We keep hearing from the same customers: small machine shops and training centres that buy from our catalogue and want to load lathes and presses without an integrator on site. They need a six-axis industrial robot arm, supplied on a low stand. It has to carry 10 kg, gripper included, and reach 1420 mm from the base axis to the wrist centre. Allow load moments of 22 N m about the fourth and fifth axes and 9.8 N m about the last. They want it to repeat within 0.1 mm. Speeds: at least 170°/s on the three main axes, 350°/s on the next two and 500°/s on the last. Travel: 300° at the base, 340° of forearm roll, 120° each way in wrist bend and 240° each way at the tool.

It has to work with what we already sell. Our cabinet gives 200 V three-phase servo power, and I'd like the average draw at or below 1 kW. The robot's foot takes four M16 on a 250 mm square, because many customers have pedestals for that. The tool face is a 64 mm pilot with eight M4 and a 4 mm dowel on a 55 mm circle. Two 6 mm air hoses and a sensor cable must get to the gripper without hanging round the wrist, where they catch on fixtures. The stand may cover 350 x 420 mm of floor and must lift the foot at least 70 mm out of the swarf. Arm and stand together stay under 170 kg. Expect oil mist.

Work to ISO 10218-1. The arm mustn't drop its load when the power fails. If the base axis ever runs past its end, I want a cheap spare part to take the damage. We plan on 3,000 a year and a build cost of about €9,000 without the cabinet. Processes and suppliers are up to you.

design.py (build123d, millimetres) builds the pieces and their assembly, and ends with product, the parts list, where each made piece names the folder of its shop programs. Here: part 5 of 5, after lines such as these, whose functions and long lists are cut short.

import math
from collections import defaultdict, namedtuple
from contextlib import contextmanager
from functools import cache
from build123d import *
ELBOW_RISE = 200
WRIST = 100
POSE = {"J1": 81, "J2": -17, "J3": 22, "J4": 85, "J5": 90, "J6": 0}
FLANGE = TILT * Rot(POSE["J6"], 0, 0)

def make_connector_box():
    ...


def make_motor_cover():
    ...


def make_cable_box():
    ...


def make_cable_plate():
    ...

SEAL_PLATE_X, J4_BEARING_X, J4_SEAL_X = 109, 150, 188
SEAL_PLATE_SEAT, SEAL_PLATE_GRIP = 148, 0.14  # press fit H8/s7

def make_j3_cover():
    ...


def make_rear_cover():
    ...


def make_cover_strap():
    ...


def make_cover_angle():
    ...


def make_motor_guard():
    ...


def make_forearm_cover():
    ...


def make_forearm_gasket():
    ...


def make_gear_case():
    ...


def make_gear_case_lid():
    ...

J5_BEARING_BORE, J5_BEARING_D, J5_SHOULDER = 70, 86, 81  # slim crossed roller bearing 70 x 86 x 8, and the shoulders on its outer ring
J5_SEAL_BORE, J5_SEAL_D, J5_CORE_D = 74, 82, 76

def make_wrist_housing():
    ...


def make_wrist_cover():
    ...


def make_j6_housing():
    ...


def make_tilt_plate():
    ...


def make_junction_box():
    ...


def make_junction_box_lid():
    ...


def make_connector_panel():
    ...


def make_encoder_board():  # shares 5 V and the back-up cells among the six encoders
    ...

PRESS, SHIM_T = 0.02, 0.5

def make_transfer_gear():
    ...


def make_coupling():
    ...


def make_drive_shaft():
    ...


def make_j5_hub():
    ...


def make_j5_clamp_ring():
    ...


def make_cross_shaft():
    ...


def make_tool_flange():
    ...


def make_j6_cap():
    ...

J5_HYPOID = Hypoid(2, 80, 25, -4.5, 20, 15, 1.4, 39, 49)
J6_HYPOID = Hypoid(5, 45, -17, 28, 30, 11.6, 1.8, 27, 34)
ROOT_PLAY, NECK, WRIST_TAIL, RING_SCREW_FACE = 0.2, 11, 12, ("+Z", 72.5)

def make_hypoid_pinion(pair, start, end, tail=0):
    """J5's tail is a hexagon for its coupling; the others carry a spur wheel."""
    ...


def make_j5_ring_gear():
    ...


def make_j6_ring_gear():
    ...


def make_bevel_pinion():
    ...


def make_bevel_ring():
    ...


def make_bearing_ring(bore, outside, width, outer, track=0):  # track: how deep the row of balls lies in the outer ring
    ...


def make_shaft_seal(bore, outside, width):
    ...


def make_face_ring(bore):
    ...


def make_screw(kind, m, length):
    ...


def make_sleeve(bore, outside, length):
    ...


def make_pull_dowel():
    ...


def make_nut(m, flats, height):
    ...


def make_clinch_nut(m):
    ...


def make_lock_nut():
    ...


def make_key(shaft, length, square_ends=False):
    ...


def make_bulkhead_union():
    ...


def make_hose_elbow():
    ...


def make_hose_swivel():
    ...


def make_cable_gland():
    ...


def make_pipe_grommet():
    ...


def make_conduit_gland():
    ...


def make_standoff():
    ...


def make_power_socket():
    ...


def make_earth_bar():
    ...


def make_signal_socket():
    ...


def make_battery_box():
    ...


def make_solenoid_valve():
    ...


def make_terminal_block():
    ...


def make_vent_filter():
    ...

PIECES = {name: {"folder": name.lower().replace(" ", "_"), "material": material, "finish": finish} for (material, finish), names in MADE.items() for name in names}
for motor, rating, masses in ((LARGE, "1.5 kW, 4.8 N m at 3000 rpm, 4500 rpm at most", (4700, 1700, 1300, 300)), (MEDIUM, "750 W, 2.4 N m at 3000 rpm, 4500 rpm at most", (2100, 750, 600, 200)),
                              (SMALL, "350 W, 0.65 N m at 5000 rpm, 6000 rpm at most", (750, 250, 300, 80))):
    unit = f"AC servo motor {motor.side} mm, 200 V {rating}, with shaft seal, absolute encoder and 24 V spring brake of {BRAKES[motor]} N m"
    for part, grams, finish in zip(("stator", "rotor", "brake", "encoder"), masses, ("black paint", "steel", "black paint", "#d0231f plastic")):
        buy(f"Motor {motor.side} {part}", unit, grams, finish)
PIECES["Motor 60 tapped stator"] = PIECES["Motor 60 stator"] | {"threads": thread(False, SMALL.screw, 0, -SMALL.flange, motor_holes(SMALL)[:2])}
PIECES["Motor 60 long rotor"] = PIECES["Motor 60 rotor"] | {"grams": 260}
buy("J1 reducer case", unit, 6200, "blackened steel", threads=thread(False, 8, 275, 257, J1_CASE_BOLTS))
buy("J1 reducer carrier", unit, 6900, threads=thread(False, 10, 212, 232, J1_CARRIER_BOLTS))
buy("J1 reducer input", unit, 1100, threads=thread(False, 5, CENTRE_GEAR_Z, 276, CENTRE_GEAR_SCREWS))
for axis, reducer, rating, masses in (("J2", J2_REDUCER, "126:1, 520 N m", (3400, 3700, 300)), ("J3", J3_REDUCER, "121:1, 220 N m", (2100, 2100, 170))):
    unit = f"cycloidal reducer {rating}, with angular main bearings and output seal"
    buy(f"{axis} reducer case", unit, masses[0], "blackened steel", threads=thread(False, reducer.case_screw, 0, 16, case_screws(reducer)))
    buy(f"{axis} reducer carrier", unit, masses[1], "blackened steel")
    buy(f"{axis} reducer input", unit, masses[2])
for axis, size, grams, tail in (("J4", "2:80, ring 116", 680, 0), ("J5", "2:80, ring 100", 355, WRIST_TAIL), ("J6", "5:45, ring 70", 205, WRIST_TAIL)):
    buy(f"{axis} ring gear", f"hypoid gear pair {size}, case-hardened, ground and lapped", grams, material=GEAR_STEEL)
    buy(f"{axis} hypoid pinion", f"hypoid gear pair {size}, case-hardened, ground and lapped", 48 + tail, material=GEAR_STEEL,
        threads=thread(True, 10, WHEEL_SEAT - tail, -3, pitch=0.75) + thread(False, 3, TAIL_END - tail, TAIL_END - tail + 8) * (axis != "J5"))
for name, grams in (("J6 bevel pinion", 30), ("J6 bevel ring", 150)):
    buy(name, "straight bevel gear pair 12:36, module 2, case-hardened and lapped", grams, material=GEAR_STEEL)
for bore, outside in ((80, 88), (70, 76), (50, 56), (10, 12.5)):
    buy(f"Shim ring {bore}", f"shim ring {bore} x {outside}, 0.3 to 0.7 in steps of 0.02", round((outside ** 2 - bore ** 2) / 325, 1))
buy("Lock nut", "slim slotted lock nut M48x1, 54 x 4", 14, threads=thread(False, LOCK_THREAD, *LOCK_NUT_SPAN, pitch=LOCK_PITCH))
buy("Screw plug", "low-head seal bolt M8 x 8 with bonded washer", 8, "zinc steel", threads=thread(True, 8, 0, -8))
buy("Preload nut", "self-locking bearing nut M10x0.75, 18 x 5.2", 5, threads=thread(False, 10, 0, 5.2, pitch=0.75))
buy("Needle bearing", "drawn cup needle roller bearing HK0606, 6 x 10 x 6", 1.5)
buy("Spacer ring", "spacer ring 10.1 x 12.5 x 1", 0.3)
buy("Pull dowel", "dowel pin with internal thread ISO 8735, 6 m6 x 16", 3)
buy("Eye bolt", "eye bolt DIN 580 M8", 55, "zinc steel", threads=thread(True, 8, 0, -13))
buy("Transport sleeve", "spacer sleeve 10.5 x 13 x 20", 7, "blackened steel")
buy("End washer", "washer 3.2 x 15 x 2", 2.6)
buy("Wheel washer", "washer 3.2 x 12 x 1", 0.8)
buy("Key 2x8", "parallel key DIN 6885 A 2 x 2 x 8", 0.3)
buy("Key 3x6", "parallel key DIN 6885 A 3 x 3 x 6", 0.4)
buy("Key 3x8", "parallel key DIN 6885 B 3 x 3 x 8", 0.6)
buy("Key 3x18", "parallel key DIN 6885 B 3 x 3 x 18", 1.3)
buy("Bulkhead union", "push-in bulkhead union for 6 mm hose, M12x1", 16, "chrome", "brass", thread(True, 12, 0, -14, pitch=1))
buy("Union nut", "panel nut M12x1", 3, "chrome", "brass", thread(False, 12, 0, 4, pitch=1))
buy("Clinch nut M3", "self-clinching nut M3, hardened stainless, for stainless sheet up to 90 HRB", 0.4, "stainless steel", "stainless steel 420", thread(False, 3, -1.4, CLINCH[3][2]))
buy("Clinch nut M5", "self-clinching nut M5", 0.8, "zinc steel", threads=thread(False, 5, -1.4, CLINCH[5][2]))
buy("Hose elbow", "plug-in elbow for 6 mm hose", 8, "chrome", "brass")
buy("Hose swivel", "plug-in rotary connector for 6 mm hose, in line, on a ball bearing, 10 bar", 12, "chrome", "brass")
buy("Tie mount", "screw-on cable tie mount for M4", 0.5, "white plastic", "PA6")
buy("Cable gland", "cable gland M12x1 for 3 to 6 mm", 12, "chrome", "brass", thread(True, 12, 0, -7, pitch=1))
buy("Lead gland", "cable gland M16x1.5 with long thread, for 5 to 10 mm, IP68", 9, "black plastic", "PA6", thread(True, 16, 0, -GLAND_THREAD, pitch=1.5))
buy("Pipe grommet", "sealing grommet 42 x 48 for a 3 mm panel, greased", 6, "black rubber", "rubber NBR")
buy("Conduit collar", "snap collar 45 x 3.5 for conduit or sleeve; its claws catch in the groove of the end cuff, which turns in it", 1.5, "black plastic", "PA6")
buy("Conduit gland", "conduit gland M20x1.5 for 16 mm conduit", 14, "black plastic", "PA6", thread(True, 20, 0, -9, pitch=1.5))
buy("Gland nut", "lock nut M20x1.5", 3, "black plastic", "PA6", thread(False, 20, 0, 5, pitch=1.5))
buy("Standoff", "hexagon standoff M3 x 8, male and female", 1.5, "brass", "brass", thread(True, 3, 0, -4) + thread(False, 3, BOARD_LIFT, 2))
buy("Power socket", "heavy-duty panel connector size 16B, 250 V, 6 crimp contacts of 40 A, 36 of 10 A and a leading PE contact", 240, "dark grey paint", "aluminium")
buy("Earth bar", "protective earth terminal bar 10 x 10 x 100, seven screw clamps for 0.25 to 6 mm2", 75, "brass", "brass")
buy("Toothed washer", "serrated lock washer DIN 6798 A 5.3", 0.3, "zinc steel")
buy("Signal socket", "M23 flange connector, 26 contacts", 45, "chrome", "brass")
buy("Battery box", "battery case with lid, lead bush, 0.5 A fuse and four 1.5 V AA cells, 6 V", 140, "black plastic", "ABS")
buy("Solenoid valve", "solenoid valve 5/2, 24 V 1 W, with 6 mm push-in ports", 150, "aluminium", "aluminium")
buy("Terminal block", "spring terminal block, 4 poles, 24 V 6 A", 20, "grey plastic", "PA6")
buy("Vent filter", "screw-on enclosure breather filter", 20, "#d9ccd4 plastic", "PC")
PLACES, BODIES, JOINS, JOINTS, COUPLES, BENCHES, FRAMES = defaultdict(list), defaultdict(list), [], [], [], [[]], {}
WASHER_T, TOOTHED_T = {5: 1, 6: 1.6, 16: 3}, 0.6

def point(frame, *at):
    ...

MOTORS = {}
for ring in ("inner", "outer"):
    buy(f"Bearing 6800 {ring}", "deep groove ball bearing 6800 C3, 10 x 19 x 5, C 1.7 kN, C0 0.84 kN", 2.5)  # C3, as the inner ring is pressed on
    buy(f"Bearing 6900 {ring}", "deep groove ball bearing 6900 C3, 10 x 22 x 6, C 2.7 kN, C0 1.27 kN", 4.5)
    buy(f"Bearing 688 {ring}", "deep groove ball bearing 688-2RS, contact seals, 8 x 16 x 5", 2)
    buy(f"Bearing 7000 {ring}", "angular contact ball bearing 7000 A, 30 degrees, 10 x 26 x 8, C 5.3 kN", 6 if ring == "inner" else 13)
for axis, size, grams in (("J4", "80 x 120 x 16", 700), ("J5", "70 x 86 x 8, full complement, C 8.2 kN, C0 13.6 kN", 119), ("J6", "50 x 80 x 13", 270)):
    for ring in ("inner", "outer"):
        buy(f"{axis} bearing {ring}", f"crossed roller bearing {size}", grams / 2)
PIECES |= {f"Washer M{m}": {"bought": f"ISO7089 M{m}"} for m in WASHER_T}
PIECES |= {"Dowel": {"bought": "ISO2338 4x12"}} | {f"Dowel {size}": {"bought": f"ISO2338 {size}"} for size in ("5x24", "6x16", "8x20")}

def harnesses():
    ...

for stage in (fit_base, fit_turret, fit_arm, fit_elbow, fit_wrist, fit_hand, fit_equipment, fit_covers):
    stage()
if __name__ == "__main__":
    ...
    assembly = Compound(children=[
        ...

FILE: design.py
        *[at * make_screw("ISO4762", 4, 16) for at in PLACES["Cap screw M4x16"]],  # Cap screw M4x16
        *[at * make_wrist_housing() for at in PLACES["Wrist housing"]],  # Wrist housing
        *[at * make_bearing_ring(J5_BEARING_BORE, J5_BEARING_D, 8, False) for at in PLACES["J5 bearing inner"]],  # J5 bearing inner
        *[at * make_bearing_ring(J5_BEARING_BORE, J5_BEARING_D, 8, True) for at in PLACES["J5 bearing outer"]],  # J5 bearing outer
        *[at * make_j5_clamp_ring() for at in PLACES["J5 clamp ring"]],  # J5 clamp ring
        *[at * make_screw("ISO10642", 3, 8) for at in PLACES["Countersunk screw M3x8"]],  # Countersunk screw M3x8
        *[at * make_shaft_seal(J5_SEAL_BORE, J5_SEAL_D, 4) for at in PLACES["Shaft seal 74x82"]],  # Shaft seal 74x82
        *[at * make_j5_hub() for at in PLACES["J5 hub"]],  # J5 hub
        *[at * make_sleeve(0, 5, 24) for at in PLACES["Dowel 5x24"]],  # Dowel 5x24
        *[at * make_bearing_ring(10, 22, 6, False, 1.5) for at in PLACES["Bearing 6900 inner"]],  # Bearing 6900 inner
        *[at * make_bearing_ring(10, 22, 6, True, 1.5) for at in PLACES["Bearing 6900 outer"]],  # Bearing 6900 outer
        *[at * make_cross_shaft() for at in PLACES["Cross shaft"]],  # Cross shaft
        *[at * make_shaft_seal(12, 20, 5) for at in PLACES["Shaft seal 12x20"]],  # Shaft seal 12x20
        *[at * make_sleeve(10.1, 12.5, SHIM_T) for at in PLACES["Shim ring 10"]],  # Shim ring 10
        *[at * make_key(10, 18, True) for at in PLACES["Key 3x18"]],  # Key 3x18
        *[at * make_sleeve(70.1, 76, SHIM_T) for at in PLACES["Shim ring 70"]],  # Shim ring 70
        *[at * make_j5_ring_gear() for at in PLACES["J5 ring gear"]],  # J5 ring gear
        *[at * make_screw("ISO10642", 5, 12) for at in PLACES["Countersunk screw M5x12"]],  # Countersunk screw M5x12
        *[at * make_j6_ring_gear() for at in PLACES["J6 ring gear"]],  # J6 ring gear
        *[at * make_sleeve(3.2, 15, 2) for at in PLACES["End washer"]],  # End washer
        *[at * make_hypoid_pinion(J5_HYPOID, 38, 52, WRIST_TAIL) for at in PLACES["J5 hypoid pinion"]],  # J5 hypoid pinion
        *[at * make_coupling() for at in PLACES["Coupling"]],  # Coupling
        *[at * make_hypoid_pinion(J6_HYPOID, 51, 64, WRIST_TAIL) for at in PLACES["J6 hypoid pinion"]],  # J6 hypoid pinion
        *[at * make_sleeve(0, 4, 12) for at in PLACES["Dowel"]],  # Dowel
        *[at * make_screw("ISO4762", 5, 30) for at in PLACES["Cap screw M5x30"]],  # Cap screw M5x30
        *[at * make_screw("ISO4762", 5, 20) for at in PLACES["Cap screw M5x20"]],  # Cap screw M5x20
        *[at * make_gear_case() for at in PLACES["Gear case"]],  # Gear case
        *[at * make_gear_case_lid() for at in PLACES["Gear case lid"]],  # Gear case lid
        *[at * make_bearing_ring(8, 16, 5, False, 1.2) for at in PLACES["Bearing 688 inner"]],  # Bearing 688 inner
        *[at * make_bearing_ring(8, 16, 5, True, 1.2) for at in PLACES["Bearing 688 outer"]],  # Bearing 688 outer
        *[at * make_drive_shaft() for at in PLACES["Drive shaft"]],  # Drive shaft
        *[at * make_pull_dowel() for at in PLACES["Pull dowel"]],  # Pull dowel
        *[at * make_tilt_plate() for at in PLACES["Tilt plate"]],  # Tilt plate
        *[at * make_bearing_ring(10, 19, 5, False, 1.2) for at in PLACES["Bearing 6800 inner"]],  # Bearing 6800 inner
        *[at * make_bearing_ring(10, 19, 5, True, 1.2) for at in PLACES["Bearing 6800 outer"]],  # Bearing 6800 outer
        *[at * make_screw("ISO10642", 5, 14) for at in PLACES["Countersunk screw M5x14"]],  # Countersunk screw M5x14
        *[at * make_key(10, 6) for at in PLACES["Key 3x6"]],  # Key 3x6
        *[at * make_transfer_gear() for at in PLACES["Transfer gear"]],  # Transfer gear
        *[at * make_bevel_pinion() for at in PLACES["J6 bevel pinion"]],  # J6 bevel pinion
        *[at * make_sleeve(10.1, 12.5, 1) for at in PLACES["Spacer ring"]],  # Spacer ring
        *[at * make_j6_housing() for at in PLACES["J6 housing"]],  # J6 housing
        *[at * make_sleeve(6.03, 10, 6) for at in PLACES["Needle bearing"]],  # Needle bearing
        *[at * make_shaft_seal(46, 54, 4) for at in PLACES["Shaft seal 46x54"]],  # Shaft seal 46x54
        *[at * make_tool_flange() for at in PLACES["Tool flange"]],  # Tool flange
        *[at * make_bearing_ring(50, 80, 13, False) for at in PLACES["J6 bearing inner"]],  # J6 bearing inner
        *[at * make_bearing_ring(50, 80, 13, True) for at in PLACES["J6 bearing outer"]],  # J6 bearing outer
        *[at * make_sleeve(50.1, 56, SHIM_T) for at in PLACES["Shim ring 50"]],  # Shim ring 50
        *[at * make_key(50, 8, True) for at in PLACES["Key 3x8"]],  # Key 3x8
        *[at * make_bevel_ring() for at in PLACES["J6 bevel ring"]],  # J6 bevel ring
        *[at * make_lock_nut() for at in PLACES["Lock nut"]],  # Lock nut
        *[at * make_j6_cap() for at in PLACES["J6 cap"]],  # J6 cap
        *[at * make_shaft_seal(64, 76, 5) for at in PLACES["Shaft seal 64x76"]],  # Shaft seal 64x76
        *[at * make_face_ring(107) for at in PLACES["Face O-ring 107"]],  # Face O-ring 107
        *[at * make_wrist_cover() for at in PLACES["Wrist cover"]],  # Wrist cover
        *[at * make_earth_bar() for at in PLACES["Earth bar"]],  # Earth bar
        *[at * make_sleeve(5.3, 10, TOOTHED_T) for at in PLACES["Toothed washer"]],  # Toothed washer
        *[at * make_screw("ISO4762", 5, 10) for at in PLACES["Cap screw M5x10"]],  # Cap screw M5x10
        *[at * make_screw("ISO10642", 4, 12) for at in PLACES["Countersunk screw M4x12"]],  # Countersunk screw M4x12
        *[at * make_cable_plate() for at in PLACES["Cable plate"]],  # Cable plate
        *[at * make_screw("ISO4762", 6, 16) for at in PLACES["Cap screw M6x16"]],  # Cap screw M6x16
        *[at * make_connector_box() for at in PLACES["Connector box"]],  # Connector box
        *[at * make_connector_panel() for at in PLACES["Connector panel"]],  # Connector panel
        *[at * make_power_socket() for at in PLACES["Power socket"]],  # Power socket
        *[at * make_signal_socket() for at in PLACES["Signal socket"]],  # Signal socket
        *[at * make_screw("ISO7380", 3, 6) for at in PLACES["Button screw M3x6"]],  # Button screw M3x6
        *[at * make_battery_box() for at in PLACES["Battery box"]],  # Battery box
        *[at * make_bulkhead_union() for at in PLACES["Bulkhead union"]],  # Bulkhead union
        *[at * make_nut(12, 15, 4) for at in PLACES["Union nut"]],  # Union nut
        *[at * make_screw("ISO7380", 4, 6) for at in PLACES["Button screw M4x6"]],  # Button screw M4x6
        *[at * make_standoff() for at in PLACES["Standoff"]],  # Standoff
        *[at * make_encoder_board() for at in PLACES["Encoder board"]],  # Encoder board
        *[at * make_rear_cover() for at in PLACES["Rear cover"]],  # Rear cover
        *[at * make_pipe_grommet() for at in PLACES["Pipe grommet"]],  # Pipe grommet
        *[at * make_screw("ISO4762", 4, 10) for at in PLACES["Cap screw M4x10"]],  # Cap screw M4x10
        *[at * make_junction_box() for at in PLACES["Junction box"]],  # Junction box
        *[at * make_clinch_nut(3) for at in PLACES["Clinch nut M3"]],  # Clinch nut M3
        *[at * make_hose_elbow() for at in PLACES["Hose elbow"]],  # Hose elbow
        *[at * make_hose_swivel() for at in PLACES["Hose swivel"]],  # Hose swivel
        *[at * make_conduit_gland() for at in PLACES["Conduit gland"]],  # Conduit gland
        *[at * make_nut(20, 26, 5) for at in PLACES["Gland nut"]],  # Gland nut
        *[at * make_solenoid_valve() for at in PLACES["Solenoid valve"]],  # Solenoid valve
        *[at * make_terminal_block() for at in PLACES["Terminal block"]],  # Terminal block
        *[at * make_screw("ISO7380", 6, 10) for at in PLACES["Button screw M6x10"]],  # Button screw M6x10
        *[at * make_cable_box() for at in PLACES["Cable box"]],  # Cable box
        *[at * make_screw("ISO7380", 5, 8) for at in PLACES["Button screw M5x8"]],  # Button screw M5x8
        *[at * make_motor_cover() for at in PLACES["Motor cover"]],  # Motor cover
        *[at * make_cover_strap() for at in PLACES["Cover strap"]],  # Cover strap
        *[at * make_cover_angle() for at in PLACES["Cover angle"]],  # Cover angle
        *[at * make_j3_cover() for at in PLACES["J3 cover"]],  # J3 cover
        *[at * make_motor_guard() for at in PLACES["Motor guard"]],  # Motor guard
        *[at * make_junction_box_lid() for at in PLACES["Junction box lid"]],  # Junction box lid
        *[at * make_cable_gland() for at in PLACES["Cable gland"]],  # Cable gland
        *[at * make_vent_filter() for at in PLACES["Vent filter"]],  # Vent filter
        *[at * make_screw("ISO7380", 3, 16) for at in PLACES["Button screw M3x16"]],  # Button screw M3x16
        *[at * make_forearm_gasket() for at in PLACES["Forearm gasket"]],  # Forearm gasket
        *[at * make_forearm_cover() for at in PLACES["Forearm cover"]],  # Forearm cover
    ])
    # rated and peak torque at the joint in N m, speed in degrees a second
    # the amplifier limits the wrist's peaks to what its bearings carry: three times the allowed load moments of 22, 22 and 9.8 N m
    RATINGS = {"J1": (470, 1200, 210), "J2": (510, 1300, 190), "J3": (220, 550, 210), "J4": (32, 66, 400), "J5": (32, 66, 400), "J6": (22, 30, 600)}
    product = {
        "name": "Six-axis hollow-wrist robot arm, 10 kg, 1420 mm",
        "yearly": 3000,
        "pieces": PIECES,
        "bodies": BODIES,
        "joins": JOINS,
        "joints": JOINTS,
        "couples": COUPLES,
        "drives": [{"joint": axis, "by": list(MOTORS[axis][2:4]), "rated": rated, "peak": peak, "speed": speed, "brake": True} | ({"with": "J5"} if axis == "J6" else {})
                   for axis, (rated, peak, speed) in RATINGS.items()],
        "tools": [{"on": "Tool flange-1", "at": point(FLANGE, WRIST, 0, 0), "payload_kg": 10}],
        "tolerances": {"Elbow housing": {"features": [{"at": [SEAL_PLATE_X + 3, 0, ELBOW_RISE + SEAL_PLATE_SEAT / 2], "size": "H8"}]},
                       "Seal plate": {"features": [{"at": [(SEAL_PLATE_SEAT + SEAL_PLATE_GRIP) / 2, 0, SEAL_PLATE_X + 3], "size": "h7"}]}},
        "harnesses": harnesses(),
        "order": BENCHES[0],
        "show": [
            {"move": {"J1": 35, "J2": 45, "J3": -25, "J4": -90, "J5": -25, "J6": 0}, "seconds": 1.5},
            {"move": {"J1": 0, "J2": 15, "J3": -45, "J4": -90, "J5": -70, "J6": 140}, "seconds": 1},
            {"move": {"J1": -60, "J2": 55, "J3": -40, "J4": -195, "J5": -130, "J6": 270}, "seconds": 1.5},
            {"move": {"J1": -60, "J2": 62, "J3": -35, "J4": -90, "J5": -32, "J6": 90}, "seconds": 1},
            {"move": dict.fromkeys(POSE, 0), "seconds": 1.5}],
        "stands": False,
        "mounted": ["Floor plate-1"],
        "spec": {"grams": 130000 + 22000, "volts": 200, "watts": 1000,  # grams: the arm, and its riser by estimate; watts: the average draw
                 "loads": [{"joint": axis, "newton_metres": moment} for axis, moment in (("J4", 22), ("J5", 22), ("J6", 9.8))]},
    }
